We keep losing jobs at small hotels, workplaces and apartment garages because we have no charger of our own to offer. I'd like you to design one: a wall-mounted 22 kW AC charging station (three-phase, 230/400 V, 50 Hz, Mode 3 to IEC 61851-1) with its own fixed cable and Type 2 connector to IEC 62196-2. Plan on 4,000 a year. Drivers need at least 4 m of cable, somewhere tidy by the station to hang it, and a sign they can read at a glance: ready, charging or fault. Plugging in should take less than 100 N. The owner must be able to lock strangers out without an app, a card or a network.

It goes on pillars and outside walls, so keep the station itself within 350 wide, 370 high and 145 mm deep, not counting the hanging cable. One installer holds it up alone: 7 kg at most, cable included. He uses 5 mm wall screws. The supply is 5 x 10 mm2, 20 mm across, and comes from below or from above. The building has a breaker and a 30 mA type A residual current device, nothing better. Some sites will also bring a 6.5 mm control cable to turn the current down. Electricians must be able to service it from the front. It stands in rain and gets hosed down, so IP66 for the station, IP44 for the parked connector, and IK08 against knocks. Cars charge for hours at -10 to +45 C; it may ease off on the hottest days but must not cut out. People trip over cables, so reckon with a 200 N tug on it, hung up or not.

We assemble, wire and test in house. Around us are sheet-metal, turning and milling shops, plastic and rubber moulders, die casters, a foundry, extruders, platers, painters, board assemblers and the electrical wholesalers.

## Design

**What 22 kW and a wet wall ask for**

- Current: 22,000 / (1.73 x 400) = 31.8 A, so 32 A in each phase, for hours.
- The building's type A device is blinded by DC leakage, so the station must trip at 6 mA DC itself.
- Tug: 200 N acts on the hanging place, or on the cable's anchorage at either end.
- Water must stay out of the room with the electrics, yet wall screws and service screws need access from the front.

**Main choices**

| Question | Options | Outcome |
|---|---|---|
| Housing | A: sealed plastic box behind a separate metal faceplate. B: welded steel cabinet. C: one moulding with the full 300 x 330 face | A. B needs watertight seams and puts earthed metal round every live part. C has 99,000 mm2 of projected area against 47,000, so twice the moulding force, and shows every scratch |
| Hanging the cable | A: separate wall hook. B: pegs on the face. C: reel | A. B is 127 + 67 = 194 mm deep, over the 145. C winds a loaded cable tight, where it overheats |
| Switching 32 A | A: four-pole contactor on a rail. B: relays on the board | A. B puts the power path's heat on the board, whose supply module wants air under 70 C |
| Contact spring | A: closed brass socket with a louvred band. B: slit socket | A. B must be soft at the crimp and springy at the mouth in one metal |
| Lock | A: key switch in the control supply. B: code pad | A: nothing to program, and without it the contactor cannot close |

**A dry room inside a box with corners**

The box is 193 x 243 and 125 deep. The seal runs round a cross-shaped room and passes inside the four corners. Wall screws and lid screws therefore lie outside it, and their holes need no sealing. A tongue on the base, 12.3 high, enters a groove in the lid that is 15 deep. That leaves 2.7 for 4 mm foam: 32% squeeze, set by hard contact at the corners.

The rail devices add up to 144.4 mm, on a 168 rail. The board sits above, the leakage sensor below the contactor. The top and the bottom each have an M32 entry; gland and blanking plug change places to suit the supply. A membrane vent lets out the pressure of warming.

**A faceplate that may move**

The faceplate hides glands and screws. In 2 mm stainless it weighs 84,800 mm2 x 2 x 7.93e-6 = 1.35 kg; 3 mm would add 0.67 kg and use up most of the mass margin. Polycarbonate grows more than steel: 243 x 55 K x 48e-6 = 0.6 mm. So only the upper bracket is screwed down. The lower one stands 1.5 off the box on shoulder screws, free by 1.5 each way. Being metal outside an insulating box, the plate is bonded through its own stud.

**The way of the current**

Supply terminals, 6 mm2 links, contactor, cable cores, sockets. The cores carry 32 / 6 = 5.3 A/mm2 and need 90 C insulation. A power socket has least metal at its crimp barrel, 18.7 mm2, so 1.7 A/mm2. L1 also feeds a 1 A fuse, the key switch and the board. A mirror contact tells the board if a pole has welded.

**A connector that holds its cable**

The carrier has the standard face. Each socket floats by 0.2 between the carrier's bore and the retainer, so it can follow its pin, and an O-ring seals it there. The closest live collar and pilot collar are 13.8 - 8 = 5.8 mm apart, with plastic between. Two toothed clamps bite 1.2 into the 17 mm jacket and sit between frames in the grip cover. A third holds the jacket on the base's saddle. At the station the earth core is longer than the live ones, so it tears out last.

**The hook**

The outermost turn lies 58.5 from the wall. The moment is 200 x 58.5 = 11,700 Nmm. The weakest section runs through the screw holes: (83 - 11) x 3² / 6 = 108 mm3, so 108 MPa, against about 205 for 304. The wall plate ends 45 below the screws, so each wall plug is pulled by 11,700 / 45 / 2 = 130 N. A tug that slants outward on an upper turn, 25.5 above the saddle, is worse: its lever grows to 71 at the holes and 104 at the plate's lower edge, which gives about 130 MPa and 200 x 104 / 45 / 2 = 230 N. A plate that ended 15 below the screws would put 540 N on each plug, which weak masonry may not hold.

**Pieces, materials and what each process asks**

| Piece | Material | Process and its demands |
|---|---|---|
| Base, lid | PC V0 | injection; draft 0.75 degrees, cored corners, slides for the base's end holes |
| Gasket | closed-cell foam | steel-rule die; one unbroken ring |
| Faceplate | stainless 304, 2 mm | laser, edges brushed to R0.4, powder coat |
| Brackets; hook | stainless 304, 2 and 3 mm | laser and bend; inner radius one thickness, holes clear of bends |
| Board | FR4 | etched and placed; mains zone apart |
| Carrier | PA6-GF30 V0 | injection; slides for the lock windows |
| Retainer | PC V0 | injection; welds to the handle, so the same plastic |
| Sockets | brass C260, silvered | turned in two set-ups |
| Handle, grip cover | PC V0 | injection; even wall, handle cored by two slides |
| Hood, grip seal | TPE | moulded over handle and cover |
| Cable clamp; tail collar | PA6-GF30 V0; PA6 V0 | injection; clamp parted along its arch |
| Bend relief, cap | TPE | injection; only small undercuts |

**Bought**

Contactor with mirror contact, terminals, fuse holder, rail, leakage sensor, lamp, key switch, glands, vent, charging cable, contact bands, O-rings, inserts and screws. All are catalogue goods, and the electrical ones bring approvals that we would otherwise have to earn.

**Order of assembly**

1. Thread collar and bend relief on the cable and bolt on the clamps. Lead the cores through handle and loose retainer, then crimp the sockets in the open.
2. Weld the retainer to the handle; fit O-rings, carrier, cover, bend relief and collar.
3. Fit inserts, glands, vent, board and sensor to the base, then the loaded rail. Wire the power links first, because control wires lie over their screws.
4. Clamp and connect the charging cable.
5. Fit gasket, lamp and switch to the lid, plug in, test and close.
6. Weld brackets and stud to the faceplate, coat it, hang it, bond it.
7. On site the faceplate and lid come off again for wall screws and supply.

**Check against the brief**

- 22 kW: met, 400 x 32 x 1.73 = 22.1 kW.
- Mode 3 and Type 2: pilot core, 220 ohm coding resistor and contact face are drawn; conformity with IEC 61851-1 and IEC 62196-2 is to be tested.
- 4,000 a year: not shown; our hours per station and the suppliers' capacity are to be worked out.
- Size 350 x 370 x 145: met, 300 x 330 x 129.5 over the lamp's lens, with the key drawn out.
- Mass 7 kg: estimated at 6.3 kg; to be weighed.
- Cable 4 m: met, about 4.4 m, of which some 4.2 m is free. The hook takes its turns, but nothing in the model holds the parked connector; a holder must be added.
- Status and lock: met, three-colour lamp and key switch, but the lock is missed once a pole has welded.
- Plugging under 100 N: estimated at 60 to 83 N depending on grease; to be tested.
- Supply from below, control cable, 5 mm wall screws: met, with M32 and M16 glands and 6.5 holes in the box, 5.5 in the hook.
- Supply from above: the entry is there, but the cores' way past the board and the power links to the terminals' lower clamps isn't drawn, and must be laid out before release. In the top entry a flat of the gland's hexagon must face the upper bracket, which it then clears by only 1 mm.
- Service from the front: met for everything inside the box. The faceplate's four screws and its bond are reached from above and below, so these sides need free room. The buyer must say whether that will do; if not, the plate needs screws through its face. The lid's leads let it come 100 mm off; it must be unplugged, never hung on them.
- Type A device in the building: met by the 6 mA DC sensor as long as the contactor can open, so missed with a welded pole until the trip described below is in.
- 200 N tug: the hook is met, at about 130 MPa for a slanting pull. Wall plugs, at 230 N each, clamps, saddle and the grip cover's frames and fixings are to be tested.
- IP66, IP44, IK08: to be tested.
- -10 to +45 C: to be tested. About 18 W over 0.14 m2 is 129 W/m2; at 3.5 to 5 W/m2K the air inside rises 26 to 37 K. With 70 C allowed at the board, full current ends somewhere between +33 and +44 C outside. Above that a thermistor lowers the current, to an estimated 16 A at +50 C. All this is for shade: sun on the dark faceplate adds heat that the sum leaves out and that must still be reckoned in.

**A plug that can stay live**

Two safety needs are missed: a connector that is surely dead when locked, and a control fuse fit for 6 kA. With the key off the board is dead, so a welded pole is found only when the key is next turned, and even then nothing makes the connector dead. The key must break only the contactor coil's feed, and on a weld the board must trip the building's residual current device by a small current to earth, above 30 mA. The coil's way through the key, how the board tells a locked station from a failed contactor, and the trip's relay and resistor are still to be worked out. The control fuse breaks 1.5 kA; above that it relies on the building's breaker, and may burst first. A 10 x 38 fuse must replace it; its holder is about 18 wide, which makes the row on the rail 154 long where the rail's screws leave 147, so the row has to be worked out again.

The key's new circuit, the trip on a weld and the bigger fuse are not yet in the model that follows. All three hold up its release, and so do the parked connector's holder and the cores' way for a supply from above.

design.py (build123d, millimetres) builds the pieces and their assembly, and ends with product, the parts list, where each made piece names the folder of its shop programs. Its other words: bodies: what moves as one, the first standing still; joins: how the copies of a body hold; joints: a tree, each at 0 in the pose drawn; flexible: thin and springy; cables: drawn only; order: each copy with the way it comes from, and how far; show: about six seconds of the product at work; stands: false if it is held, hung or bolted down; mounted: what a wall, door or bench holds; slack: loose by nature, but captive; carries: the load of its use; yearly: how many are made in a year; spec: the ratings, loads, sizes and flows of such a product; harnesses: wires and cables with their ends, holds and runs, cut to length. Part 1 of 2:

FILE: design.py
"""Wall-mounted Mode 3 charging station, 22 kW, with a cable hook and a tethered Type 2 connector."""
from functools import cache
from itertools import accumulate
from math import copysign, cos, hypot, radians, sin, tan

from build123d import *

# Faceplate. On the wall x runs right, y up and z out.
DEPTH, SHEET = 127, 2
EDGE_R = 0.4  # the cut edges are brushed round
PLATE_W, PLATE_H, PLATE_R, PLATE_TAPER, PLATE_SAG, PLATE_Y = 300, 330, 50, 8, 16.5, -11
LAMP_Y, LAMP_D, LAMP_BEZEL, LAMP_L, LENS_D = 76.5, 16, 19, 26, 16
SWITCH_Y, SWITCH_D, SWITCH_FLATS, SWITCH_BEZEL, SWITCH_L, BARREL_D = -90.5, 19, 17, 23, 36, 16
BEZEL_GAP, PANEL_SEAL, SQUEEZE, TAB_X, TAB_L = 1, 0.8, 0.2, 4, 7  # flat seals are drawn free
BRACKET_W, BRACKET_LEG, BRACKET_FLANGE, BRACKET_X, BRACKET_Z, BRACKET_HOLE = 176, 36, 18, 78, 98, 6
BRACKET_FLOAT = 1.5  # the upper bracket is screwed down on the box; the lower stands off it, on shoulder screws
STUD_Y = -158  # earth stud

# Box: half sizes at the rim
BOX_X, BOX_Y, COLUMN, RECESS, BEVEL = 96.5, 121.5, 30, 7, 9
WALL, RIB, DRAFT, PIN_DRAFT, LID_H = 3, 2, 0.75, 0.6, 18
ROOT_R = 1.1  # at the roots of walls, ribs and bosses
FRONT = DEPTH - SHEET
BASE_H, SIDE_X, SIDE_Y = FRONT - LID_H, BOX_X - RECESS, BOX_Y - RECESS
NOTCH_X, NOTCH_Y, NOTCH_R, ROOM_R = 68.5, 76, 5.5, 4  # the seal passes inside the lid, bracket and wall screws
SHAFT, SHAFT_WALL, WALL_HOLE = 15, 2.2, 6.5  # shafts for 5 mm wall screws, with play to level the box
TONGUE_W, GROOVE_PLAY, GASKET_H, GASKET_SQUEEZE = 2, 1.2, 4, 1.3
TONGUE_H = LID_H - WALL - GASKET_H + GASKET_SQUEEZE
LID_SCREW, INSERT_D, M4_HOLE = (84, 105), 5, 4.5
LID_SEAT, KEEPER_T, KEEPER_D = 9, 1.5, 3.7  # a web that keeps each waisted screw in the lid
BOSS_TOP, BOSS_D, PILOT, PILOT_DEPTH, SCREW_HOLE, HEAD_HOLE = 13, 6.6, 2.3, 11, 3.2, 6  # for 2.9 screws

# Electrical parts
RAIL_L, RAIL_SCREW_X, FOOT_Z = 168, 77.5, BOSS_TOP + 2
STOP_W, FUSE_W, TERMINAL_W, MIRROR_W, CONTACTOR_W, POLE = 6, 8.2, 10.2, 9, 54, 13
FUSE_H, TERMINAL_H, CONTACTOR_H, COIL_X, COIL_Z, WIRE_Z, TAP_Y, TAP_Z = 60, 47.7, 85, 13, 53, 38, 3, 58
MOUTH_W, MOUTH_L, COIL_MOUTH_L = 7.5, 8, 6  # wire entries: they take the collar of a 6 mm2 ferrule
ROW = [STOP_W, FUSE_W, *[TERMINAL_W] * 6, MIRROR_W, CONTACTOR_W, STOP_W]
STOP_X, FUSE_X, *TERMINAL_X, MIRROR_X, CONTACTOR_X, _ = [end - w / 2 - sum(ROW) / 2 for end, w in zip(accumulate(ROW), ROW)]
SENSOR_Y, SENSOR_W, SENSOR_T, SENSOR_WINDOW, SENSOR_FEET = -66, 36, 14, 17, 46
BOARD_W, BOARD_H, BOARD_T, BOARD_Y, BOARD_HOLE = 126, 60, 1.6, 78, (58, 25)
MAINS_PITCH, PILOT_PITCH, PORT_Y, BARRIER_X = 7.5, 5.08, -23, -18
MAINS_X, RELAY_X, PILOT_X = -48, -31.5, -7
SENSOR_PORT, LAMP_PORT, MIRROR_PORT, FIELD_PORT = (55, 15.5), (4, 25), (10, -18), (28, 24)
# Glands to EN 62444, pitch 1.5: thread, spanner sizes of body and locknut, top of the hexagon, height, neck, seal and bore
M12 = dict(d=12, flats=15, locknut=18, hexagon=5, h=21, neck=12.4, seal=9.8, bore=7.8)
M16 = dict(d=16, flats=19, locknut=22, hexagon=5.5, h=23, neck=16, seal=13.2, bore=10.8)
M25 = dict(d=25, flats=30, locknut=32, hexagon=7.2, h=30, neck=25.8, seal=21.6, bore=18.4)
M32 = dict(d=32, flats=36, locknut=41, hexagon=8.4, h=35, neck=31.2, seal=26.2, bore=21.8)
ENTRY_L, ENTRY_PLAY, SUPPLY_D, SUPPLY_IN, STUB_L, BOND_D, DATA_D = 9, 0.3, 20, 12, 40, 4.2, 6.5
# Entries: top (1) or bottom (-1), x, z, gland
OUTLET, INLET, SPARE = (-1, CONTACTOR_X, WIRE_Z, M25), (-1, -24, WIRE_Z, M32), (1, -24, 70, M32)
EARTH_ENTRY, VENT, DATA_ENTRY = (-1, 18, 76, M12), (-1, -48, 76, M12), (-1, 50, 72, M16)
ENTRIES = [OUTLET, INLET, SPARE, EARTH_ENTRY, VENT, DATA_ENTRY]
ANCHOR_Y, ANCHOR_CORE = -98, 12  # the charging cable's saddle, just behind its gland; its bosses are cored from both ends
# Tie mounts on bosses beside the rail's ends: 230 V wires run on the left, signals on the right, both clear of the rail's edges
TIE_X, TIE_BOSS_TOP, MOUNT_L, MOUNT_W, MOUNT_H, TIE_SLOT = 76, 18, 13, 8, 6.5, (3, 1.3)
TIE_MOUNTS = [(-TIE_X, 34), (-TIE_X, -52), (TIE_X, 34), (TIE_X, -32)]
# Tie pads on the walls: one on top for the lamp's lead, two on the right for the installer's control cable
TIE_PAD_W, TIE_PAD_H, LAMP_TIE_Z, DATA_TIE_Y, DATA_TIE_Z = 19, 4.5, 42, 28, 52
PAD_RIB_D, PAD_RIB_X, PAD_RIB_IN = 3, 10.8, WALL + 0.5

# Cable and hook: x, and height above the floor
BOX_LEVEL, HOOK_X, HOOK_LEVEL, COIL_LEVEL = 711, 221, 316, 168.5
CABLE_D, COIL_W, COIL_H, COIL_R, COIL_PITCH, COIL_START, COIL_ANGLE = 17, 328, 320, 156, 17.5, 10, 1305
HOOK_T, HOOK_W, HOOK_D, HOOK_BACK, LIP_W, LIP_H, LIP_R = 3, 83, 70, 60, 62, 40, 5
WING_L, WING_ANGLE, WING_RELIEF = 15, 45, 8
HOOK_HOLES, HOOK_HOLE_Y, HOOK_HOLE_D = 50, -15, 5.5

# Connector: x runs from its face to the handle, z up. IEC 62196-2 Type 2 female.
WELL_D, WELL_FLAT, WELL_DEPTH, TUBE_SETBACK = 51.8, 18.9, 35.5, 8
# Looking into the face, flat up, CP, L1 and L2 lie on the left (+), PP, N and L3 on the right (-)
POWER_AT = [(16, 0), (8, -13.9), (-8, -13.9), (-16, 0), (0, 0)]  # L1, L2, L3, N, PE
SIGNAL_AT = [(8, 11.2), (-8, 11.2)]  # CP, PP
# Each socket holds a louvred spring band: its length, strip, louvres, and how far the pin bends them
POWER = dict(at=POWER_AT[:4], tube=13.8, pin=6, start=12, body=8.5, collar=9.5, ring=8, barrel=6, bore=3.5, band=12, strip=0.15, louvres=12, pinch=0.2)
EARTH = dict(POWER, at=POWER_AT[4:], start=10, bore=3.8)  # it makes first and parts last; its barrel also takes the coding resistor's lead
SIGNAL = dict(at=SIGNAL_AT, tube=9.3, pin=3, start=18, body=5.5, collar=6.5, ring=5, barrel=3, bore=1.2, band=9, strip=0.1, louvres=6, pinch=0.15)
PIN_PLAY, BAND_LIP, BAND_ROOM, BAND_PLAY, BAND_RIM = 0.2, 1, 0.9, 0.3, 1.5
COLLAR_Z, SHOULDER_Z, BARREL_L, CRIMP_L, FLOAT = 32, 36, 14, 11, 0.2  # a socket rocks on its collar to follow the pin
SOCKET_CORD, GROOVE_W, RING_STRETCH, SCREW_RING, RING_SEAT = 1, 1.4, 0.1, 3.5, 0.75  # O-rings on the collars and round the screws
GROOVE_Z = (COLLAR_Z + SHOULDER_Z) / 2
NOSE_WALL, NOSE_L, CARRIER_L, RETAINER_T = 4.3, 33.5, 40, 2.5
SLEEVE_ROOT_R = 0.8
CARRIER_GATE, GATE_POCKET_D, GATE_POCKET = (0, -WELL_D / 2), 5.5, 0.7  # pockets take the gate stubs of carrier and retainer
WINDOW_W, WINDOW_L, WINDOW_X = 6, 6, 10  # for the car's locking pin
CARRIER_SCREW, CARRIER_SEAT = (18, 10.5), WELL_DEPTH + 2.5
HANDLE_X, KNEE_X, GRIP_ANGLE, SHELL, HOOD_T, SEAL_H = CARRIER_L + RETAINER_T, 110, 45, 2.5, 3.5, 4
GRIP_L, GRIP_R, COLLAR_R, COLLAR_L, BOOT_L, BOOT_R, BOOT_TIP, BOOT_RIBS = 92, 21, 22, 24, 29, 17.3, 14, 3
TAIL_L, TAIL_R, FLANGE_T, BARB_X, BARB_L, BARB_W, BARB_H = 19, 18.8, 2.8, 7, 5, 12, 0.8
COLLAR_OVAL = 0.5  # room at the sides, for the collar to go oval as it passes the barbs
PAD_W, PAD_L, PAD_H = 24, 21, 1.8
FLUTE_X, FLUTE_PITCH, FLUTES, FLUTE_W, FLUTE_DEPTH = 60, 7, 7, 2, 0.4
SEAL_SQUEEZE, SLEEVE_SQUEEZE, CAP_GRIP, RING_BORE, RING_CORD, CUP_H = 0.9, 0.6, 0.4, 5.5, 1.5, 2
EYE, EYE_R, TETHER_D = (GRIP_L - 5.5, GRIP_R + 2.5), 4.5, 4  # the tether's eye
COVER_SCREW, SCREW_SEAT = (25.5, 0), 4
LEAD_IN, LEAD_ANGLE = 1.2, 18  # for the boss's O-ring, to ISO 3601-2
SHUT_OFF = 3.5  # draft where a mould's steel shuts on steel
CLAMP_X, CLAMP_Y, CLAMP_W, CLAMP_EAR, CLAMP_GAP, CLAMP_BITE = 70, 11.8, 12, 6.3, 2, 1.2
CLAMP_SCREWS = [(0, CLAMP_Y), (0, -CLAMP_Y)]
LAP_PLAN, LAP_H, LAP_T, LAP_PLAY = [(30, 15.9), (50, 15.9), (79, 17.1)], 7, 1.4, 0.2  # the cover's lap inside the handle
FRAME_T, FRAME_SLOT = 2.8, 18.4
FRAME_X = [48, *[CLAMP_X + side * (CLAMP_W + FRAME_T) / 2 for side in (-1, 1)]]
JACKET_Y, JACKET_END, CRIMP_Z = ANCHOR_Y + 9, CLAMP_X - 10, SHOULDER_Z + BARREL_L
GRIP = Pos(KNEE_X, 0, 0) * Rot(0, GRIP_ANGLE, 0)  # x runs down the grip
HEAD = GRIP.inverse()
# Sections of the handle: x, z, tilt, half width, height above and below, fullness above and below (2 is an ellipse)
SECTIONS = [(HANDLE_X, 0, 0, 30.5, 24.5, 31, 2.6, 2), (59, -0.5, 0, 28.5, 24, 29.5, 2.5, 2), (78, -2, 0, 25.5, 23.5, 27, 2.4, 2.2),
            (97, -4, 4, 23, 23, 23.5, 2.3, 2.5), (117, -8, 22, 21, 20.5, 20.5, 2.2, 2.8), (134, -21, 40, 19, 19, 18, 2.2, 2.3),
            (148, -35, GRIP_ANGLE, 19, 20, 19, 2.2, 2.2), (161, -49.5, GRIP_ANGLE, 20, 21, 22, 2.1, 2.1),
            (KNEE_X + GRIP_L * cos(radians(GRIP_ANGLE)), -GRIP_L * sin(radians(GRIP_ANGLE)), GRIP_ANGLE, GRIP_R, GRIP_R, GRIP_R, 2, 2)]
SEAM = [(7, -40), (8.5, -23), (27, 0), (180, 0)]  # the cover's rim, in the grip's x and z
HOOD_EDGE = [(47, -40), (52, 16), (85, 14), (125, 4), (141, 20)]
CAP_D, CAP_L, CAP_FLARE, CAP_R, CAP_EYE = 70, 40, 16, 6, 39

UP, DOWN = (Align.CENTER, Align.CENTER, Align.MIN), (Align.CENTER, Align.CENTER, Align.MAX)


def four(x, y):
    return [(x, y), (-x, y), (-x, -y), (x, -y)]


def facing_back(z):
    return Plane((0, 0, z), (1, 0, 0), (0, 0, -1))


def posts(places, d, z, h):
    """Drafted bosses or cored holes: d across at level z, narrowing over the signed height h."""
    return [Solid.make_cone(d / 2, d / 2 - abs(h) * tan(radians(PIN_DRAFT)), abs(h), Plane((x, y, z), z_dir=(0, 0, h))) for x, y in places]


def level(edges, z):
    """Those edges that lie at one height."""
    return edges.filter_by(lambda edge: all(abs((edge @ t).Z - z) < 0.01 for t in (0, 0.5, 1)))


def folded(t, *points):
    """The section of sheet t thick about its middle line, bent at an inner radius of t."""
    with BuildSketch() as strip:
        with BuildLine():
            FilletPolyline(*points, radius=1.5 * t)
        trace(line_width=t)
    return strip.sketch


def quartered(*corner):
    """An outline that is symmetric both ways, from the points of one corner."""
    half = [*corner, *[(-x, y) for x, y in reversed(corner)]]
    with BuildSketch() as outline:
        Polygon(*half, *[(-x, -y) for x, y in half], align=None)
        fillet(outline.vertices(), RIB)
    return outline.sketch


def lid_outline(inset):
    return quartered((BOX_X - inset, BOX_Y - BEVEL - inset / 2), (BOX_X - BEVEL - inset / 2, BOX_Y - inset))


def room(grow=0):
    """The sealed room's outline at the rim, or so much outside it."""
    with BuildSketch() as outline:
        for x, y in ((SIDE_X - WALL, NOTCH_Y), (NOTCH_X, SIDE_Y - WALL)):
            RectangleRounded(2 * (x + grow), 2 * (y + grow), max(ROOM_R + grow, WALL / 2))
        fillet(outline.vertices().sort_by_distance((0, 0, 0))[:4], max(NOTCH_R - grow, WALL / 2))
    return outline.sketch


WALL_SCREWS = four(NOTCH_X + SHAFT_WALL + (SHAFT + 1) / 2, NOTCH_Y + SHAFT_WALL + SHAFT / 2)
BOARD_SCREWS = [(x, y + BOARD_Y) for x, y in four(*BOARD_HOLE)]
SENSOR_SCREWS = [(CONTACTOR_X + s * SENSOR_FEET / 2, SENSOR_Y) for s in (1, -1)]
ANCHOR_SCREWS = [(CONTACTOR_X + y, ANCHOR_Y) for _, y in CLAMP_SCREWS]
RAIL_SCREWS = [(RAIL_SCREW_X, 0), (-RAIL_SCREW_X, 0)]
# Holes in the top (1) and bottom (-1) of the base: side, x, z, diameter
END_HOLES = [*[(side, x, z, gland["d"] + ENTRY_PLAY) for side, x, z, gland in ENTRIES],
             *[(side, x, BRACKET_Z, INSERT_D) for x, side in four(BRACKET_X, 1)]]


def end_hole(side, x, z, d):
    inside = BOX_Y - 8 if d == INSERT_D else SIDE_Y - 5
    return Solid.make_cylinder(d / 2, 60, Plane((x, side * inside, z), z_dir=(0, side, 0)))


def anchor():
    """A saddle whose two walls bite the jacket. Two ribs tie it to the wall and keep the locknut from turning"""
    top, ribs = WIRE_Z - CLAMP_GAP / 2, WIRE_Z - M25["locknut"] / 2 - 0.5
    with BuildPart() as saddle:
        with BuildSketch(Plane.XY.offset(WALL)), Locations((CONTACTOR_X, ANCHOR_Y)):
            RectangleRounded(2 * CLAMP_Y - 1.5, CLAMP_W + 0.5, 4.5)
        extrude(amount=top - WALL - 1, taper=PIN_DRAFT)
        with BuildSketch(Plane.XY.offset(WALL)), Locations((CONTACTOR_X, ANCHOR_Y)):
            RectangleRounded(2 * CLAMP_Y - BOSS_D - 0.8, CLAMP_W - 4.5, 2)
        extrude(amount=top, taper=-PIN_DRAFT, mode=Mode.SUBTRACT)
        with Locations(Plane.XZ.offset(-ANCHOR_Y)), Locations((CONTACTOR_X, WIRE_Z)):
            Cylinder(CABLE_D / 2 - CLAMP_BITE, 2 * CLAMP_W, mode=Mode.SUBTRACT)
        with BuildSketch(Plane.XY.offset(WALL)), Locations(ANCHOR_SCREWS):
            Rectangle(RIB, SIDE_Y + ANCHOR_Y - WALL, align=(Align.CENTER, Align.MAX))
        extrude(amount=ribs - WALL, taper=PIN_DRAFT)
        add(posts(ANCHOR_SCREWS, BOSS_D + 0.2, WALL, top - WALL))
        add(posts(ANCHOR_SCREWS, PILOT + 0.1, top, ANCHOR_CORE + WALL - top), mode=Mode.SUBTRACT)
    return saddle.part


def make_base():
    step_x, step_y, skin = BOX_X - COLUMN, BOX_Y - COLUMN, 3.3
    with BuildPart() as base:
        with BuildSketch(facing_back(BASE_H)):
            add(quartered((SIDE_X, step_y), (BOX_X, step_y), (BOX_X, BOX_Y - BEVEL), (BOX_X - BEVEL, BOX_Y), (step_x, BOX_Y), (step_x, SIDE_Y)))
        extrude(amount=BASE_H, taper=DRAFT)
        with BuildSketch(facing_back(BASE_H)):  # a ledge closes the gasket's groove from behind
            add(room(TONGUE_W + GROOVE_PLAY + RIB))
        extrude(amount=2.5, taper=DRAFT)
        with BuildSketch(facing_back(BASE_H)):
            add(room())
        extrude(amount=BASE_H - WALL, taper=DRAFT, mode=Mode.SUBTRACT)
        add(posts(BOARD_SCREWS + SENSOR_SCREWS, BOSS_D, WALL, BOSS_TOP - WALL) + posts(RAIL_SCREWS, 9, WALL, BOSS_TOP - WALL))
        add(posts([(BARRIER_X, y) for _, y in BOARD_SCREWS[::2]], 4, WALL, BOSS_TOP - WALL))  # rests under the board's middle
        add(posts(TIE_MOUNTS, BOSS_D, WALL, TIE_BOSS_TOP - WALL))
        fillet(level(base.edges(), WALL), WALL / 2)
        for aside, top in ((-PAD_RIB_X, TIE_PAD_W / 2), (0, -TIE_PAD_W / 2 - 0.2), (PAD_RIB_X, TIE_PAD_W / 2)):  # low ribs seat each tie pad
            add(posts([(LAMP_PORT[0] + aside, SIDE_Y - PAD_RIB_IN)], PAD_RIB_D, WALL, LAMP_TIE_Z + top - WALL))
            add(posts([(SIDE_X - PAD_RIB_IN, y + aside) for y in (DATA_TIE_Y, -DATA_TIE_Y)], PAD_RIB_D, WALL, DATA_TIE_Z + top - WALL))
        with BuildSketch(facing_back(BASE_H)), Locations(WALL_SCREWS):
            RectangleRounded(SHAFT + 1, SHAFT, WALL)
        extrude(amount=BASE_H - WALL, taper=DRAFT, mode=Mode.SUBTRACT)
        fillet(level(base.edges(Select.LAST), WALL), ROOT_R)
        with BuildSketch() as cores:  # the columns are cored from behind
            with Locations((step_x + COLUMN / 2, step_y + COLUMN / 2)):
                Rectangle(COLUMN - 2 * skin, COLUMN - 2 * skin)
            chamfer(cores.vertices().sort_by_distance((0, 0, 0))[-1], BEVEL - skin / 2)
            fillet(cores.vertices(), 2.5)
            mirror(about=Plane.YZ)
            mirror(about=Plane.XZ)
        extrude(amount=BASE_H - WALL, taper=PIN_DRAFT, mode=Mode.SUBTRACT)
        add(posts(four(*LID_SCREW), 2 * INSERT_D, BASE_H, -10))
        fillet(level(base.edges(), BASE_H - WALL), ROOT_R)
        with BuildSketch(facing_back(BASE_H - WALL)):  # pads for the brackets' inserts
            with Locations(four(BRACKET_X, BOX_Y - 4)):
                Rectangle(INSERT_D + 4, 4)
        extrude(amount=11, taper=DRAFT)
        with Locations([(x, y, BASE_H) for x, y in four(*LID_SCREW)]):
            Hole(INSERT_D / 2, 10)
        for grow, taper, mode in ((TONGUE_W, DRAFT, Mode.ADD), (0, -DRAFT, Mode.SUBTRACT)):  # sealing tongue
            with BuildSketch(Plane.XY.offset(BASE_H)):
                add(room(grow))
            extrude(amount=TONGUE_H, taper=taper, mode=mode)
        for places, pilot, top in ((BOARD_SCREWS + SENSOR_SCREWS, PILOT, BOSS_TOP), (RAIL_SCREWS, 3.3, BOSS_TOP), (TIE_MOUNTS, PILOT, TIE_BOSS_TOP)):
            add(posts(places, pilot, top, WALL - top), mode=Mode.SUBTRACT)
        add(anchor())
        add(posts(ANCHOR_SCREWS, SCREW_HOLE, 0, ANCHOR_CORE), mode=Mode.SUBTRACT)
        add([end_hole(*hole) for hole in END_HOLES] + posts(WALL_SCREWS, WALL_HOLE, 0, WALL), mode=Mode.SUBTRACT)
    return base.part


def make_lid():
    hollow, groove = LID_H - WALL, TONGUE_W + GROOVE_PLAY
    with BuildPart() as lid:
        with BuildSketch():
            add(lid_outline(0))
        extrude(amount=LID_H, taper=DRAFT)
        with BuildSketch():
            add(lid_outline(RIB))
        extrude(amount=hollow, taper=DRAFT, mode=Mode.SUBTRACT)
        with BuildSketch(facing_back(hollow)):  # two walls with the gasket's groove between them
            add(room(groove + RIB))
        extrude(amount=hollow, taper=DRAFT)
        with BuildSketch():
            add(room(groove))
        extrude(amount=hollow, taper=DRAFT, mode=Mode.SUBTRACT)
        with BuildSketch(facing_back(hollow)):
            add(room(-GROOVE_PLAY))
        extrude(amount=hollow, taper=DRAFT)
        with BuildSketch() as fields:  # between the ribs
            add(room(-GROOVE_PLAY - RIB))
            rounded = fields.vertices()
            with GridLocations(60, 0, 2, 1):
                Rectangle(1.6, 2 * BOX_Y, mode=Mode.SUBTRACT)
            with GridLocations(0, 50, 1, 3):
                Rectangle(2 * BOX_X, 1.6, mode=Mode.SUBTRACT)
            fillet(fields.vertices() - rounded, WALL / 2)
        extrude(amount=hollow, taper=DRAFT, mode=Mode.SUBTRACT)
        add(posts(four(*LID_SCREW), 13.5, hollow, LID_SEAT - RIB - hollow) + posts(four(*LID_SCREW), 9.5, LID_SEAT - 1, 1 - LID_SEAT))
        fillet(level(lid.edges(), hollow), ROOT_R)
        add(posts(four(*LID_SCREW), 9.5, LID_H, LID_SEAT - LID_H) + posts(four(*LID_SCREW), M4_HOLE, 0, LID_SEAT - KEEPER_T), mode=Mode.SUBTRACT)
        with BuildSketch():
            with Locations((0, SWITCH_Y)):  # two flats keep the switch from turning
                Circle(SWITCH_D / 2 + 0.15)
                Rectangle(SWITCH_FLATS + 0.3, 2 * SWITCH_D, mode=Mode.INTERSECT)
            with Locations((0, LAMP_Y)):
                Circle(LAMP_D / 2 + 0.15)
            with Locations(four(*LID_SCREW)):
                Circle(KEEPER_D / 2)
        extrude(amount=LID_H, mode=Mode.SUBTRACT)
    return lid.part


def make_gasket():  # drawn free: the tongue presses it by about a third
    with BuildPart() as gasket:
        with BuildSketch():
            add(room(TONGUE_W + GROOVE_PLAY))
            add(room(-GROOVE_PLAY), mode=Mode.SUBTRACT)
        extrude(amount=GASKET_H)
    return gasket.part


def plate_outline():
    top = PLATE_W / 2 - PLATE_R + PLATE_R / tan(radians(45 - PLATE_TAPER / 2))
    foot = top - (PLATE_H - PLATE_SAG) * tan(radians(PLATE_TAPER))
    high, low = PLATE_Y + PLATE_H / 2, PLATE_Y - PLATE_H / 2
    with BuildSketch() as face:
        with BuildLine():
            Polyline((foot, low + PLATE_SAG), (top, high), (-top, high), (-foot, low + PLATE_SAG))
            ThreePointArc((-foot, low + PLATE_SAG), (0, low), (foot, low + PLATE_SAG))
        make_face()
        fillet(face.vertices(), PLATE_R)
        for y, bezel in ((LAMP_Y, LAMP_BEZEL), (SWITCH_Y, SWITCH_BEZEL)):
            with Locations((0, y)):
                Circle(bezel / 2 + BEZEL_GAP, mode=Mode.SUBTRACT)
    return face.sketch


def make_faceplate():
    with BuildPart() as plate:
        extrude(plate_outline(), amount=SHEET, dir=(0, 0, 1))
        fillet(plate.edges().filter_by(Plane.XY), EDGE_R)
    return plate.part


def make_bracket():
    with BuildPart() as bracket:
        with BuildSketch(Plane.YZ):
            add(folded(SHEET, (SHEET / 2, -BRACKET_LEG), (SHEET / 2, -SHEET / 2), (BRACKET_FLANGE, -SHEET / 2)))
        extrude(amount=BRACKET_W / 2, both=True)
        with Locations(Plane.XZ), Locations([(x, BRACKET_Z - FRONT) for x in (BRACKET_X, -BRACKET_X)]):
            Hole(BRACKET_HOLE / 2)
    return bracket.part


def make_hook():
    mid, setback = -HOOK_T / 2, 1.5 * HOOK_T * tan(radians(WING_ANGLE / 2))
    knee, wing = HOOK_W / 2 + setback, WING_L + setback
    tip_x, tip_y = knee + wing * cos(radians(WING_ANGLE)), mid - wing * sin(radians(WING_ANGLE))
    with BuildPart() as hook:
        with BuildSketch(Plane.YZ):  # wall plate, saddle and lip
            add(folded(HOOK_T, (-HOOK_BACK, -mid), (mid, -mid), (mid, HOOK_D + mid), (LIP_H, HOOK_D + mid)))
        extrude(amount=HOOK_W / 2, both=True)
        with BuildSketch() as front:
            side = [(HOOK_W / 2, -HOOK_BACK), (HOOK_W / 2, HOOK_T), (LIP_W / 2, LIP_H)]
            Polygon(*side, *[(-x, y) for x, y in reversed(side)], align=None)
            rows = front.vertices().group_by(Axis.Y)
            fillet(rows[0] + rows[-1], LIP_R)
            with Locations((0, HOOK_HOLE_Y)), GridLocations(HOOK_HOLES, 0, 2, 1):
                Circle(HOOK_HOLE_D / 2, mode=Mode.SUBTRACT)
        extrude(amount=HOOK_D, mode=Mode.INTERSECT)
        with BuildSketch(Plane.XY.offset(WING_RELIEF)):  # wings keep the jacket off the edges
            add(folded(HOOK_T, (-tip_x, tip_y), (-knee, mid), (knee, mid), (tip_x, tip_y)))
        extrude(amount=HOOK_D - 2 * WING_RELIEF)
    return hook.part


def make_board():
    with BuildPart() as board:
        with BuildSketch():
            RectangleRounded(BOARD_W, BOARD_H, 3)
            with Locations(four(*BOARD_HOLE)):
                Circle(SCREW_HOLE / 2, mode=Mode.SUBTRACT)
        extrude(amount=BOARD_T)
    return board.part


def type_2(grow):
    """The Type 2 outline, a circle with a flat, so much outside the well."""
    with BuildSketch() as outline:
        Circle(WELL_D / 2 + grow)
        with Locations((0, WELL_FLAT + grow)):
            Rectangle(2 * WELL_D, WELL_D, align=(Align.CENTER, Align.MIN), mode=Mode.SUBTRACT)
        fillet(outline.vertices().group_by(Axis.Y)[-1], 2 + grow)
    return outline.sketch


def lock_windows():
    with BuildPart() as windows:
        for x, y in ((WELL_D / 2 + 5, 0), (-WELL_D / 2 - 5, 0), (0, WELL_FLAT + 5)):
            with BuildSketch(Plane((x, y, WINDOW_X), (0, 0, 1), (-x, -y, 0))):
                RectangleRounded(WINDOW_L, WINDOW_W, 1.5)
            extrude(amount=5.5, taper=1)
    return windows.part


def make_carrier():
    slope = tan(radians(PIN_DRAFT))
    with BuildPart() as carrier:
        with BuildSketch():
            add(type_2(NOSE_WALL - slope * CARRIER_L))
        extrude(amount=CARRIER_L, taper=-PIN_DRAFT)
        chamfer(carrier.edges().group_by(Axis.Z)[0], 0.8)
        with BuildSketch():
            add(type_2(slope * WELL_DEPTH / 2))
        extrude(amount=WELL_DEPTH, taper=PIN_DRAFT, mode=Mode.SUBTRACT)
        for c in (POWER, EARTH, SIGNAL):
            tall = WELL_DEPTH - TUBE_SETBACK
            add(posts(c["at"], c["tube"] + slope * tall, WELL_DEPTH, -tall))
            add(posts(c["at"], c["collar"] + 0.35, CARRIER_L, c["start"] - FLOAT - CARRIER_L), mode=Mode.SUBTRACT)
            with Locations(Plane.XY.offset(CARRIER_L)), Locations(c["at"]):  # lead-in for the O-ring
                Cone(c["collar"] / 2, c["collar"] / 2 + 0.5, 1.5, align=DOWN, mode=Mode.SUBTRACT)
            add(posts(c["at"], c["pin"] + 0.7, TUBE_SETBACK, c["start"] - TUBE_SETBACK), mode=Mode.SUBTRACT)
        with Locations(facing_back(WELL_DEPTH)), Locations(four(*CARRIER_SCREW)):
            add(posts([(0, 0)], HEAD_HOLE, 0, WELL_DEPTH - CARRIER_SEAT), mode=Mode.SUBTRACT)
            Hole(SCREW_HOLE / 2)
        add(lock_windows(), mode=Mode.SUBTRACT)
    return carrier.part


def section(row, grow):
    half, above, below, full_above, full_below = row[3:]
    points = []
    for angle in range(0, 360, 15):
        c, s = round(cos(radians(angle)), 9), round(sin(radians(angle)), 9)
        high, power = (above, 2 / full_above) if s > 0 else (below, 2 / full_below)
        points.append(Vector(copysign(abs(c) ** power, c) * (half + grow), copysign(abs(s) ** power, s) * (high + grow)))
    return Wire([Edge.make_spline(points[16:] + points[:16], periodic=True, parameters=list(range(25)))])


def make_retainer():  # closes the handle and traps the sockets
    back = CRIMP_Z + 3 - CARRIER_L
    with BuildPart() as retainer:
        with BuildSketch():
            add(type_2(NOSE_WALL))
        extrude(amount=RETAINER_T, taper=1)
        with BuildSketch(Plane.XY.offset(RETAINER_T)):  # spigot of the weld
            add(Face(section(SECTIONS[0], -SHELL - 0.3), [section(SECTIONS[0], -SHELL - 1.8)]))
        extrude(amount=2)
        for c in (POWER, EARTH, SIGNAL):  # sleeves reach into the carrier's bores, for creepage, and back over the crimps
            add(posts(c["at"], c["collar"] + 0.1, 0, SHOULDER_Z - CARRIER_L) + posts(c["at"], c["barrel"] + 4, 0, back))
            add(posts(c["at"], c["barrel"] + 0.9, back, SHOULDER_Z - CARRIER_L - back), mode=Mode.SUBTRACT)
        add(posts(four(*CARRIER_SCREW), BOSS_D, 0, 10.5))
        floor = retainer.faces().filter_by(Plane.XY).filter_by_position(Axis.Z, 1, RETAINER_T + 1).sort_by(SortBy.AREA)[-1]
        fillet(floor.edges(), SLEEVE_ROOT_R)
        fillet(level(retainer.edges(), 0).filter_by(lambda edge: edge.is_closed), SLEEVE_ROOT_R / 2)  # these lie in the carrier's lead-ins
        add(posts([CARRIER_GATE], GATE_POCKET_D, 0, GATE_POCKET), mode=Mode.SUBTRACT)
        add(posts(four(*CARRIER_SCREW), PILOT, 0, 8.5), mode=Mode.SUBTRACT)
        add(posts(four(*CARRIER_SCREW), SCREW_RING + 2.3 * SOCKET_CORD, 0, RING_SEAT), mode=Mode.SUBTRACT)
    return retainer.part


def socket(c):
    r, recess, root, point = (c["pin"] + PIN_PLAY) / 2, (c["pin"] + BAND_ROOM) / 2, (c["ring"] + RING_STRETCH) / 2, tan(radians(20))
    body, collar, barrel, bore = [c[size] / 2 for size in ("body", "collar", "barrel", "bore")]
    with BuildPart() as contact:
        with BuildSketch(Plane.XZ):
            Polygon((r + 0.4, c["start"]), (body, c["start"]), (body, COLLAR_Z - 1), (collar, COLLAR_Z), (collar, SHOULDER_Z), (barrel, SHOULDER_Z),
                    (barrel, CRIMP_Z), (bore, CRIMP_Z), (bore, CRIMP_Z - CRIMP_L), (0, CRIMP_Z - CRIMP_L - point * bore),
                    (0, COLLAR_Z + point * r), (r, COLLAR_Z), (r, c["start"] + 0.4), align=None)
            with Locations((0, c["start"] + BAND_LIP)):  # recess for the band
                Rectangle(recess, c["band"] + BAND_PLAY, align=Align.MIN, mode=Mode.SUBTRACT)
            with Locations((root, GROOVE_Z)):  # O-ring groove
                Rectangle(collar, GROOVE_W, align=(Align.MIN, Align.CENTER), mode=Mode.SUBTRACT)
        revolve(axis=Axis.Z)
    return contact.part


def make_power_socket():
    return socket(POWER)


def make_earth_socket():
    return socket(EARTH)


def make_signal_socket():
    return socket(SIGNAL)


def lofted(rows, grow):
    """A smooth body through the sections, with one more faired in between each two."""
    ends = [[2 * a - b for a, b in zip(rows[0], rows[1])], *rows, [2 * a - b for a, b in zip(rows[-1], rows[-2])]]
    fine = rows[:1]
    for k, row in enumerate(rows[1:]):
        fine += [[(9 * (b + c) - a - d) / 16 for a, b, c, d in zip(*ends[k:k + 4])], row]
    return Solid.make_loft([Pos(row[0], 0, row[1]) * Rot(0, row[2], 0) * Plane.YZ.location * section(row, grow) for row in fine])


@cache
def handle_form(grow):
    return HEAD * lofted(SECTIONS, grow)


def under_seam(lift, half=40):
    """All that lies on the cover's side of its rim, and so much beyond."""
    with BuildPart() as side:
        with BuildSketch(Plane.XZ):
            Polygon((SEAM[0][0], -150), (SEAM[-1][0], -150), *reversed(SEAM), align=None)
            if lift:
                offset(amount=lift)
        extrude(amount=half, both=True)
    return side.part


@cache
def grip_shell():
    end, bore, catch = GRIP_L + TAIL_L, TAIL_R - SHELL, GRIP_L + BARB_X
    with BuildPart() as barbs:  # one on each half
        with BuildSketch():
            Polygon((catch, TAIL_R - 0.2), (catch + BARB_L, TAIL_R - 0.2), (catch + 1, TAIL_R + BARB_H), (catch, TAIL_R + BARB_H), align=None)
        revolve(axis=Axis.X)
        Box(2 * end, BARB_W, 2 * COLLAR_R, mode=Mode.INTERSECT)
    with BuildPart() as shell:
        add(handle_form(0))
        add(handle_form(-SHELL), mode=Mode.SUBTRACT)
        with BuildSketch():  # tail
            Polygon((GRIP_L - 18, TAIL_R + 1), (GRIP_L, bore), (end, bore), (end - 0.1, TAIL_R), (GRIP_L, TAIL_R), align=None)
        revolve(axis=Axis.X)
        with BuildSketch():  # the shoulder stands back, so that the collar can pass its catch
            Polygon((GRIP_L + 0.5, TAIL_R), (GRIP_L + 0.5, GRIP_R + 2), (GRIP_L - 0.4, GRIP_R + 2), (GRIP_L - 0.2, TAIL_R), align=None)
        revolve(axis=Axis.X, mode=Mode.SUBTRACT)
        add(barbs.part)
    return shell.part


@cache
def mid_wall():
    """The room in the handle, out to the middle of its wall, where the bosses end."""
    with BuildPart() as inside:
        add(handle_form(-SHELL / 2))
        split(bisect_by=Plane.YZ.offset(GRIP_L - 1), keep=Keep.BOTTOM)
        with Locations(Plane.YZ.offset(GRIP_L - 1)):
            Cylinder(TAIL_R - SHELL / 2, TAIL_L, align=UP)
            Cylinder(TAIL_R - SHELL, TAIL_L + 1, align=UP)
    return inside.part


@cache
def handle_moulding():
    with BuildPart() as boss:
        add(posts([COVER_SCREW], BOSS_D - 0.3, 24, LEAD_IN - 24))
        extrude(boss.faces().sort_by(Axis.Z)[0], amount=LEAD_IN, taper=LEAD_ANGLE)
        fillet(level(boss.edges(), 0) + level(boss.edges(), LEAD_IN), 0.2)
        add(mid_wall(), mode=Mode.INTERSECT)
    with BuildPart() as handle:
        add(grip_shell())
        add(under_seam(SEAL_H), mode=Mode.SUBTRACT)
        add(boss.part)
    return GRIP * handle.part


def make_handle():
    with BuildPart() as handle:
        add(handle_moulding())
        with Locations(GRIP * Pos(COVER_SCREW)):
            Cylinder(PILOT / 2, PILOT_DEPTH, align=UP, mode=Mode.SUBTRACT)
    return handle.part


def lap_form(inset, z, h, taper):
    with BuildPart() as form:
        with BuildSketch(Plane.XY.offset(z)):
            Polygon(*[(x, inset - y) for x, y in LAP_PLAN], *[(x, y - inset) for x, y in reversed(LAP_PLAN)], align=None)
        extrude(amount=h, taper=taper)
    return form.part


def cover_frames():
    """A lap on each side backs the seal and enters the handle. Three frames prop its roof; the last two trap the cable clamp"""
    with BuildPart() as bays:
        add(Pos(-1, 0, 0) * lap_form(LAP_T + 0.25, -24, 48, -PIN_DRAFT))
        with Locations((0, 0, LAP_H)):
            Box(FRAME_X[-1], 2 * GRIP_R, GRIP_R, align=(Align.MIN, Align.CENTER, Align.MIN))
        with BuildSketch(Plane.XY.offset(-24)), Locations([(x, 0) for x in FRAME_X]):
            Rectangle(FRAME_T, 3 * GRIP_R)
        extrude(amount=48, taper=PIN_DRAFT, mode=Mode.SUBTRACT)
        with BuildSketch(Plane.YZ):  # the cable's way
            Circle(FRAME_SLOT / 2)
            Polygon((FRAME_SLOT / 2, 0), (FRAME_SLOT / 2 + 0.5, 24), (-FRAME_SLOT / 2 - 0.5, 24), (-FRAME_SLOT / 2, 0), align=None)
        extrude(amount=GRIP_L)
    with BuildPart() as frames:
        add(lap_form(0, 0, 24, PIN_DRAFT) & handle_form(-SHELL - LAP_PLAY))
        with Locations(Plane.YZ):  # the last frame clears the tail's ramp
            Cone(2 * TAIL_R, TAIL_R - 2 * LAP_PLAY, LAP_PLAN[-1][0] + 1, align=UP, mode=Mode.INTERSECT)
        add(lap_form(-SHELL, 0, -24, -PIN_DRAFT) & mid_wall())
        add(bays.part, mode=Mode.SUBTRACT)
    return frames.part


def frame_root(edge):
    """Whether the edge runs across the grip where a frame meets the wall or a lap, short of the tail's ramp."""
    x, y, z = edge @ 0.5
    return abs((edge % 0.5).X) < 0.1 and FRAME_X[0] - FRAME_T < x < FRAME_X[-1] and z < 1 and hypot(y, z) > FRAME_SLOT / 2 + 1


def make_cover():
    with BuildPart() as flutes:  # finger grip
        with BuildSketch(facing_back(-WALL)), Locations((FLUTE_X, 0)), GridLocations(FLUTE_PITCH, 0, FLUTES, 1):
            Rectangle(FLUTE_W, 3 * GRIP_R)
        extrude(amount=GRIP_R, taper=-1)
        add(handle_form(-FLUTE_DEPTH), mode=Mode.SUBTRACT)
    with BuildPart() as boss:
        add(posts([COVER_SCREW], 2 * HEAD_HOLE, -24, 26.5 + CUP_H))  # its cup takes the handle's boss and an O-ring
        add(mid_wall(), mode=Mode.INTERSECT)
    with BuildPart() as cover:
        add(grip_shell())
        add(under_seam(0), mode=Mode.INTERSECT)
        add(flutes.part, mode=Mode.SUBTRACT)
        add(boss.part)
        fillet(cover.edges(Select.NEW), ROOT_R)
        add(cover_frames())
        fillet(cover.edges(Select.LAST).filter_by(frame_root), ROOT_R)
        with BuildSketch(), Locations(EYE):
            Circle(EYE_R)
            Circle(TETHER_D / 2, mode=Mode.SUBTRACT)
        extrude(amount=-WALL)
        for d, z, h in ((HEAD_HOLE + 0.4, -24, 24 - SCREW_SEAT), (SCREW_HOLE, 0, -SCREW_SEAT), (HEAD_HOLE + 0.1, CUP_H, -CUP_H),
                        (RING_BORE + 2 * RING_CORD - 0.3, CUP_H + 2.5, -2.5)):
            add(posts([COVER_SCREW], d, z, h), mode=Mode.SUBTRACT)
    return cover.part


def make_grip_seal():  # moulded on the cover's rim and against its laps; drawn free, into the handle
    with BuildPart() as backing:
        with Locations((LAP_PLAN[0][0] + 0.2, 0, 0)):
            Box(LAP_PLAN[-1][0] - LAP_PLAN[0][0] - 0.4, 2 * GRIP_R, SEAL_H + SEAL_SQUEEZE, align=(Align.MIN, Align.CENTER, Align.MIN))
        add(lap_form(0, 0, 24, PIN_DRAFT), mode=Mode.SUBTRACT)
        add(mid_wall(), mode=Mode.INTERSECT)
    with BuildPart() as band:
        add(under_seam(SEAL_H + SEAL_SQUEEZE))
        add(under_seam(0), mode=Mode.SUBTRACT)
        add(grip_shell(), mode=Mode.INTERSECT)
        add(backing.part)
    return band.part


@cache
def hood_form():
    with BuildPart() as hood:
        add(Pos(0, 0, 1) * lofted([(NOSE_L, *SECTIONS[0][1:]), *SECTIONS[1:]], HOOD_T))
        with BuildSketch(Plane.XZ) as side:
            Polygon((0, HOOD_EDGE[0][1]), *HOOD_EDGE, (HOOD_EDGE[-1][0], 40), (0, 40), align=None)
            fillet(side.vertices(), 6)
        extrude(amount=40, both=True, mode=Mode.INTERSECT)
    return hood.part


def collar_bore():
    with BuildPart() as bore:
        with BuildSketch(Plane.YZ):
            add(type_2(NOSE_WALL - SLEEVE_SQUEEZE))
        extrude(amount=HANDLE_X)
        with BuildSketch(Plane.YZ.offset(HANDLE_X)), Locations((0, -WELL_D / 2 - NOSE_WALL - GATE_POCKET)):
            Circle(GATE_POCKET_D, align=(Align.CENTER, Align.MIN))  # the pocket lies behind the band that seals
        extrude(amount=-RETAINER_T - 0.5)
    return bore.part


def make_hood():  # a bumper moulded over the handle; its collar seals round the carrier
    with BuildPart() as hood:
        add(hood_form())
        add(collar_bore(), mode=Mode.SUBTRACT)
        add(GRIP * handle_form(0), mode=Mode.SUBTRACT)
    return hood.part


def make_clamp():  # two are bolted round the jacket in the handle; a third is screwed on the base's saddle
    half, crown = CLAMP_Y + HEAD_HOLE / 2, CABLE_D / 2 + 3.5
    with BuildPart() as clamp:
        with BuildSketch(Plane.XY.offset(CLAMP_GAP / 2)):
            RectangleRounded(CLAMP_W, 2 * half, 1)
        extrude(amount=CABLE_D, taper=PIN_DRAFT)
        with BuildSketch(Plane.YZ):  # the arch's flat flanks keep the nuts from turning
            Circle(crown)
            Trapezoid(2 * CLAMP_Y - 5.5, crown + 1, 89, align=(Align.CENTER, Align.MIN), mode=Mode.INTERSECT)
            Rectangle(2 * half + 1, 2 * CLAMP_EAR)
            Circle(CABLE_D / 2 - CLAMP_BITE, mode=Mode.SUBTRACT)
        extrude(amount=CLAMP_W, both=True, mode=Mode.INTERSECT)
        with BuildSketch(), GridLocations((CLAMP_W - 1.5) / 2, 0, 2, 1):  # two grooves leave three teeth
            with Locations((0, CABLE_D / 2)):
                Trapezoid(4, CLAMP_BITE + 0.3, 70, align=(Align.CENTER, Align.MAX))
        revolve(axis=Axis.X, mode=Mode.SUBTRACT)
        add(posts(CLAMP_SCREWS, SCREW_HOLE + 0.2, CLAMP_EAR, -CLAMP_EAR), mode=Mode.SUBTRACT)
    return clamp.part


def barb_channels():  # open to the rear; their floors are the catches
    with BuildPart() as channels:
        with BuildSketch(Plane.YZ.offset(BARB_X)):
            Rectangle(BARB_W + 0.6, 2 * COLLAR_R)
        extrude(amount=COLLAR_L, taper=-SHUT_OFF)
        with Locations(Plane.YZ.offset(BARB_X)):
            Cone(TAIL_R + BARB_H + 0.2, TAIL_R + BARB_H + 0.5, COLLAR_L, align=UP, mode=Mode.INTERSECT)
            Cone(BOOT_R, BOOT_R - COLLAR_L * tan(radians(SHUT_OFF)), COLLAR_L, align=UP, mode=Mode.SUBTRACT)
    return channels.part


def make_collar():  # snaps over the tail's barbs, holds its halves shut and presses the bend relief's flange on them
    bore, floor = TAIL_R + 0.15, TAIL_L + FLANGE_T
    with BuildPart() as collar:
        with BuildSketch(Plane.YZ):  # raised pad on top
            Circle(COLLAR_R + PAD_H)
            Rectangle(PAD_W, 2 * COLLAR_R, align=(Align.CENTER, Align.MIN), mode=Mode.INTERSECT)
        extrude(amount=PAD_L, taper=PIN_DRAFT)
        with BuildSketch():
            Polygon((0, 0), (floor, 0), (floor, BOOT_R), (COLLAR_L, BOOT_R + 0.1),
                    (COLLAR_L, COLLAR_R - 0.9), (COLLAR_L - 0.5, COLLAR_R - 0.5), (0, COLLAR_R), align=None)
        revolve(axis=Axis.X)
        for x, r, oval in ((0, bore + 0.6, COLLAR_OVAL), (1.5, bore, COLLAR_OVAL), (floor, TAIL_R, COLLAR_OVAL / 2)):
            with BuildSketch(Plane.YZ.offset(x)):
                Ellipse(r + oval, r)
        loft(ruled=True, mode=Mode.SUBTRACT)
        add(barb_channels(), mode=Mode.SUBTRACT)
    return collar.part


BOOT_START, BOOT_END = TAIL_L - SLEEVE_SQUEEZE, COLLAR_L + BOOT_L
BOOT_BORE = [(BOOT_START, 13.5), (BOOT_END - 7, CABLE_D / 2 - SLEEVE_SQUEEZE), (BOOT_END, CABLE_D / 2 - SLEEVE_SQUEEZE - 0.2)]


def make_bend_relief():
    with BuildPart() as boot:
        with BuildSketch():
            Polygon(*BOOT_BORE, (BOOT_END, BOOT_TIP - 1.5), (BOOT_END - 1.5, BOOT_TIP), (COLLAR_L + 2, BOOT_R), (TAIL_L + FLANGE_T, BOOT_R),
                    (TAIL_L + FLANGE_T, TAIL_R), (BOOT_START, TAIL_R), align=None)
            with Locations([(COLLAR_L + 7 * k, BOOT_R + 2 - k) for k in range(1, BOOT_RIBS + 1)]):
                RectangleRounded(3, 8, 1, mode=Mode.SUBTRACT)
        revolve(axis=Axis.X)
    return boot.part


def cap_form(inset):
    """A cup with a flared mouth; its inside follows the nose's taper and grips it."""
    with BuildPart() as cup:
        for z, grow in ((0, (CAP_D - WELL_D) / 2), (CAP_FLARE, NOSE_WALL + SHELL - CAP_GRIP - 0.2), (CAP_L - inset, NOSE_WALL + SHELL - CAP_GRIP - 0.5)):
            with BuildSketch(Plane.XY.offset(z)):
                add(type_2(grow - inset))
        loft(ruled=True)
        fillet(cup.edges().group_by(Axis.Z)[-1], CAP_R - inset)
    return cup.part


def make_cap():
    with BuildPart() as cap:
        add(cap_form(0))
        with BuildSketch():  # eye for the tether
            with Locations((0, -CAP_EYE + 3)):
                SlotCenterToCenter(6, 9, rotation=90)
            with Locations((0, -CAP_EYE)):
                Circle(TETHER_D / 2, mode=Mode.SUBTRACT)
        extrude(amount=SHELL)
        add(cap_form(SHELL), mode=Mode.SUBTRACT)
    return cap.part


# Bought parts
def turned(*steps, bore=0):
    """A round part from its steps: diameter, from z, to z."""
    with BuildPart() as part:
        for d, z0, z1 in steps:
            with Locations((0, 0, z0)):
                Cylinder(d / 2, z1 - z0, align=UP)
        if bore:
            Hole(bore / 2, 100)
    return part.part


def hexagon(flats, bore, z0, z1):
    with BuildPart() as part:
        with BuildSketch(Plane.XY.offset(z0)):
            RegularPolygon(flats / 2, 6, major_radius=False)
            Circle(bore / 2, mode=Mode.SUBTRACT)
        extrude(amount=z1 - z0)
    return part.part


def o_ring(bore, cord):
    return Torus((bore + cord) / 2, cord / 2)


def make_screw(d, length, head, high):
    with BuildPart() as screw:
        add(turned((d, -length, 0), (head, 0, high)))
        fillet(screw.edges().group_by(Axis.Z)[-1], high / 2)
        chamfer(screw.edges().group_by(Axis.Z)[0], d / 6)
        with Locations((0, 0, high)), PolarLocations(0, 2, angular_range=180):
            Box(head / 2, d / 5, high, mode=Mode.SUBTRACT)
    return screw.part


def make_captive_screw():  # DIN 7964 M4 x 16, thread 6
    with BuildPart() as screw:
        add(make_screw(4, 16, 8, 3.1))
        add(turned((5, -10, 0), bore=2.8), mode=Mode.SUBTRACT)
    return screw.part


def make_shoulder_screw():  # DIN 923 M4 x 5
    with BuildPart() as screw:
        add(turned((4, -6, 0), (5.5, 0, 5), (8.5, 5, 7.4)))
        with Locations((0, 0, 7.4)):
            Box(9, 1.2, 2.4, mode=Mode.SUBTRACT)
    return screw.part

def contact_band(c):  # drawn with no pin in it: its rims press on the recess, its waist is under the pin's size
    rim, waist = (c["pin"] + BAND_ROOM) / 2 - c["strip"], c["pin"] / 2 - c["pinch"]
    inside = [(rim, 0), (rim, BAND_RIM), (waist, c["band"] / 2), (rim, c["band"] - BAND_RIM), (rim, c["band"])]
    with BuildPart() as band:
        with BuildSketch(Plane.XZ):
            Polygon(*[(r + c["strip"], z) for r, z in inside], *reversed(inside), align=None)
        revolve(axis=Axis.Z)
        with Locations((0, 0, c["band"] / 2)):
            with PolarLocations(rim, c["louvres"]):
                Box(1.6, 0.55, c["band"] - 2 * BAND_RIM, mode=Mode.SUBTRACT)
            with Locations((rim, 0)):  # its ends pass each other as it goes in
                Box(1.6, 0.3, c["band"], mode=Mode.SUBTRACT)
    return band.part


def make_rail():  # IEC 60715 TH 35 x 7.5
    half = [(13.5, 0), (13.5, 6.5), (17.5, 6.5), (17.5, 7.5), (12.5, 7.5), (12.5, 1)]
    with BuildPart() as rail:
        with BuildSketch(Plane.YZ):
            Polygon(*half, *[(-y, z) for y, z in reversed(half)], align=None)
        extrude(amount=RAIL_L / 2, both=True)
        with BuildSketch(), GridLocations(25, 0, 7, 1):
            SlotOverall(15, 5.3)
        extrude(amount=1, mode=Mode.SUBTRACT)
    return rail.part


def rail_device(w, h, shoulder, nose, depth, poles=1):
    with BuildPart() as device:
        Box(w, h, shoulder, align=UP)
        Box(w, nose, depth, align=UP)
        Box(w, 32, 5.5, align=UP, mode=Mode.SUBTRACT)  # IEC 60715 foot
        with Locations((0, 0, 5.5)):
            Box(w, 35.2, 1.2, align=DOWN, mode=Mode.SUBTRACT)
        if poles:
            with Locations((0, 0, WIRE_Z - FOOT_Z)), GridLocations(POLE, h, poles, 2):  # wire entries
                Box(min(MOUTH_W, w - 2), 2 * MOUTH_L, 8, mode=Mode.SUBTRACT)
            with Locations((0, 0, shoulder - 4)), GridLocations(POLE, h - 22, poles, 2):  # wells of the clamp screws
                Cylinder(2.8, depth, align=UP, mode=Mode.SUBTRACT)
    return device.part


def make_twin_terminal():
    with BuildPart() as terminal:
        add(rail_device(TERMINAL_W, TERMINAL_H, 37, 19, 59))
        with Locations((0, TAP_Y, TAP_Z - FOOT_Z)):  # a third entry with a screw of its own
            with Locations((0, 4)):
                Box(MOUTH_W, 2 * MOUTH_L, 8, mode=Mode.SUBTRACT)
            with Locations((0, 0, 8)):
                Cylinder(2.8, 10, align=UP, mode=Mode.SUBTRACT)
    return terminal.part


def make_contactor():
    with BuildPart() as contactor:
        add(rail_device(CONTACTOR_W, CONTACTOR_H, 49.5, 45, 65.5, poles=4))
        with Locations((0, CONTACTOR_H / 2, COIL_Z - FOOT_Z)), GridLocations(2 * COIL_X, 0, 2, 1):  # coil terminals
            Box(4, 2 * COIL_MOUTH_L, 4, mode=Mode.SUBTRACT)
    return contactor.part


def make_sensor():
    axis = WIRE_Z - BOSS_TOP
    with BuildPart() as sensor:
        with BuildSketch(Plane.XZ):
            Rectangle(SENSOR_W, axis, align=(Align.CENTER, Align.MIN))
            with Locations((0, axis)):
                Circle(SENSOR_W / 2)
                Circle(SENSOR_WINDOW / 2, mode=Mode.SUBTRACT)
        extrude(amount=SENSOR_T / 2, both=True)
        with BuildSketch():
            SlotCenterToCenter(SENSOR_FEET, 9)
            with GridLocations(SENSOR_FEET, 0, 2, 1):
                Circle(SCREW_HOLE / 2, mode=Mode.SUBTRACT)
        extrude(amount=BOARD_T)
    return sensor.part


def make_tie_mount():  # a 2.5 tie passes over the screw's head
    with BuildPart() as mount:
        Box(MOUNT_L, MOUNT_W, MOUNT_H, align=UP)
        fillet(mount.edges().filter_by(Axis.Z), 1.5)
        with Locations((0, 0, MOUNT_H)):
            CounterBoreHole(SCREW_HOLE / 2, HEAD_HOLE / 2, MOUNT_H - BOARD_T)
        with Locations((0, 0, MOUNT_H - 1.2)):
            Box(MOUNT_L, *TIE_SLOT, align=DOWN, mode=Mode.SUBTRACT)
    return mount.part


def make_tie_pad():
    with BuildPart() as pad:
        Box(TIE_PAD_W, TIE_PAD_W, 2, align=UP)
        Box(MOUNT_W, MOUNT_W, TIE_PAD_H, align=UP)
        fillet(pad.edges().filter_by(Axis.Z), 1.5)
        with Locations((0, 0, 2)):
            Box(MOUNT_W, *TIE_SLOT, align=UP, mode=Mode.SUBTRACT)
    return pad.part


def gland(g):
    with BuildPart() as body:
        add(turned((g["d"], -ENTRY_L, 1), (g["neck"], 1, 0.65 * g["h"]), bore=g["bore"]))
        add(hexagon(g["flats"], g["seal"], 1, g["hexagon"]))
        add(turned((g["seal"], g["hexagon"], g["h"])), mode=Mode.SUBTRACT)
    return body.part


def gland_seal(g, cable):  # drawn closed on its cable
    return turned((g["seal"], g["hexagon"], 0.9 * g["h"]), bore=cable - 1)


def gland_nut(g):
    low, h = g["hexagon"] + 1, g["h"]
    with BuildPart() as nut:
        add(turned((g["flats"] - 0.5, low, h)))
        fillet(nut.edges().group_by(Axis.Z)[-1], g["flats"] / 6)
        add(hexagon(g["flats"], g["seal"], low, 0.6 * h))
        add(turned((g["neck"] + 0.1, low, 0.68 * h), (g["seal"], 0.68 * h, 0.9 * h), (g["bore"], 0.9 * h, h)), mode=Mode.SUBTRACT)
    return nut.part


def entry_ring(g):
    return turned((g["flats"], 0, 1 + SQUEEZE), bore=g["d"])


def locknut(g):
    return hexagon(g["locknut"], g["d"], -ENTRY_L, -WALL)


def make_vent():  # its membrane and air ways are left out
    with BuildPart() as vent:
        add(turned((M12["d"], -ENTRY_L, 1), (15, 1, 8.5)))
        add(hexagon(17, M12["d"], 1, 4))
    return vent.part


def make_lamp():
    with BuildPart() as lamp:
        add(turned((LAMP_D, -LAMP_L, PANEL_SEAL), (LAMP_BEZEL, PANEL_SEAL, 2.7)))
        add(turned((LENS_D, 1.8, 4)), mode=Mode.SUBTRACT)
        with Locations((0, 0, -LAMP_L)):  # JST PH socket, 4 pins
            Box(10, 4.7, 5, align=UP, mode=Mode.SUBTRACT)
    return lamp.part


def make_lens():
    with BuildPart() as lens:
        add(turned((LENS_D, 1.8, 4.5)))
        fillet(lens.edges().group_by(Axis.Z)[-1], 1.8)
    return lens.part


def make_switch():
    with BuildPart() as switch:
        add(turned((SWITCH_D, -16, PANEL_SEAL), (SWITCH_FLATS - 1, -SWITCH_L, -16)))
        Box(SWITCH_FLATS, SWITCH_D, 2 * SWITCH_L, mode=Mode.INTERSECT)
        add(turned((SWITCH_BEZEL, PANEL_SEAL, 3.5)))
        chamfer(switch.edges().group_by(Axis.Z)[-1], 1)
        add(turned((BARREL_D + 0.2, 1, 4), (12.2, -14, 1)), mode=Mode.SUBTRACT)
        with Locations((0, 0, -SWITCH_L)), GridLocations(2 * TAB_X, 0, 2, 1):  # terminal tabs
            Box(0.8, 4.8, TAB_L, align=DOWN)
    return switch.part
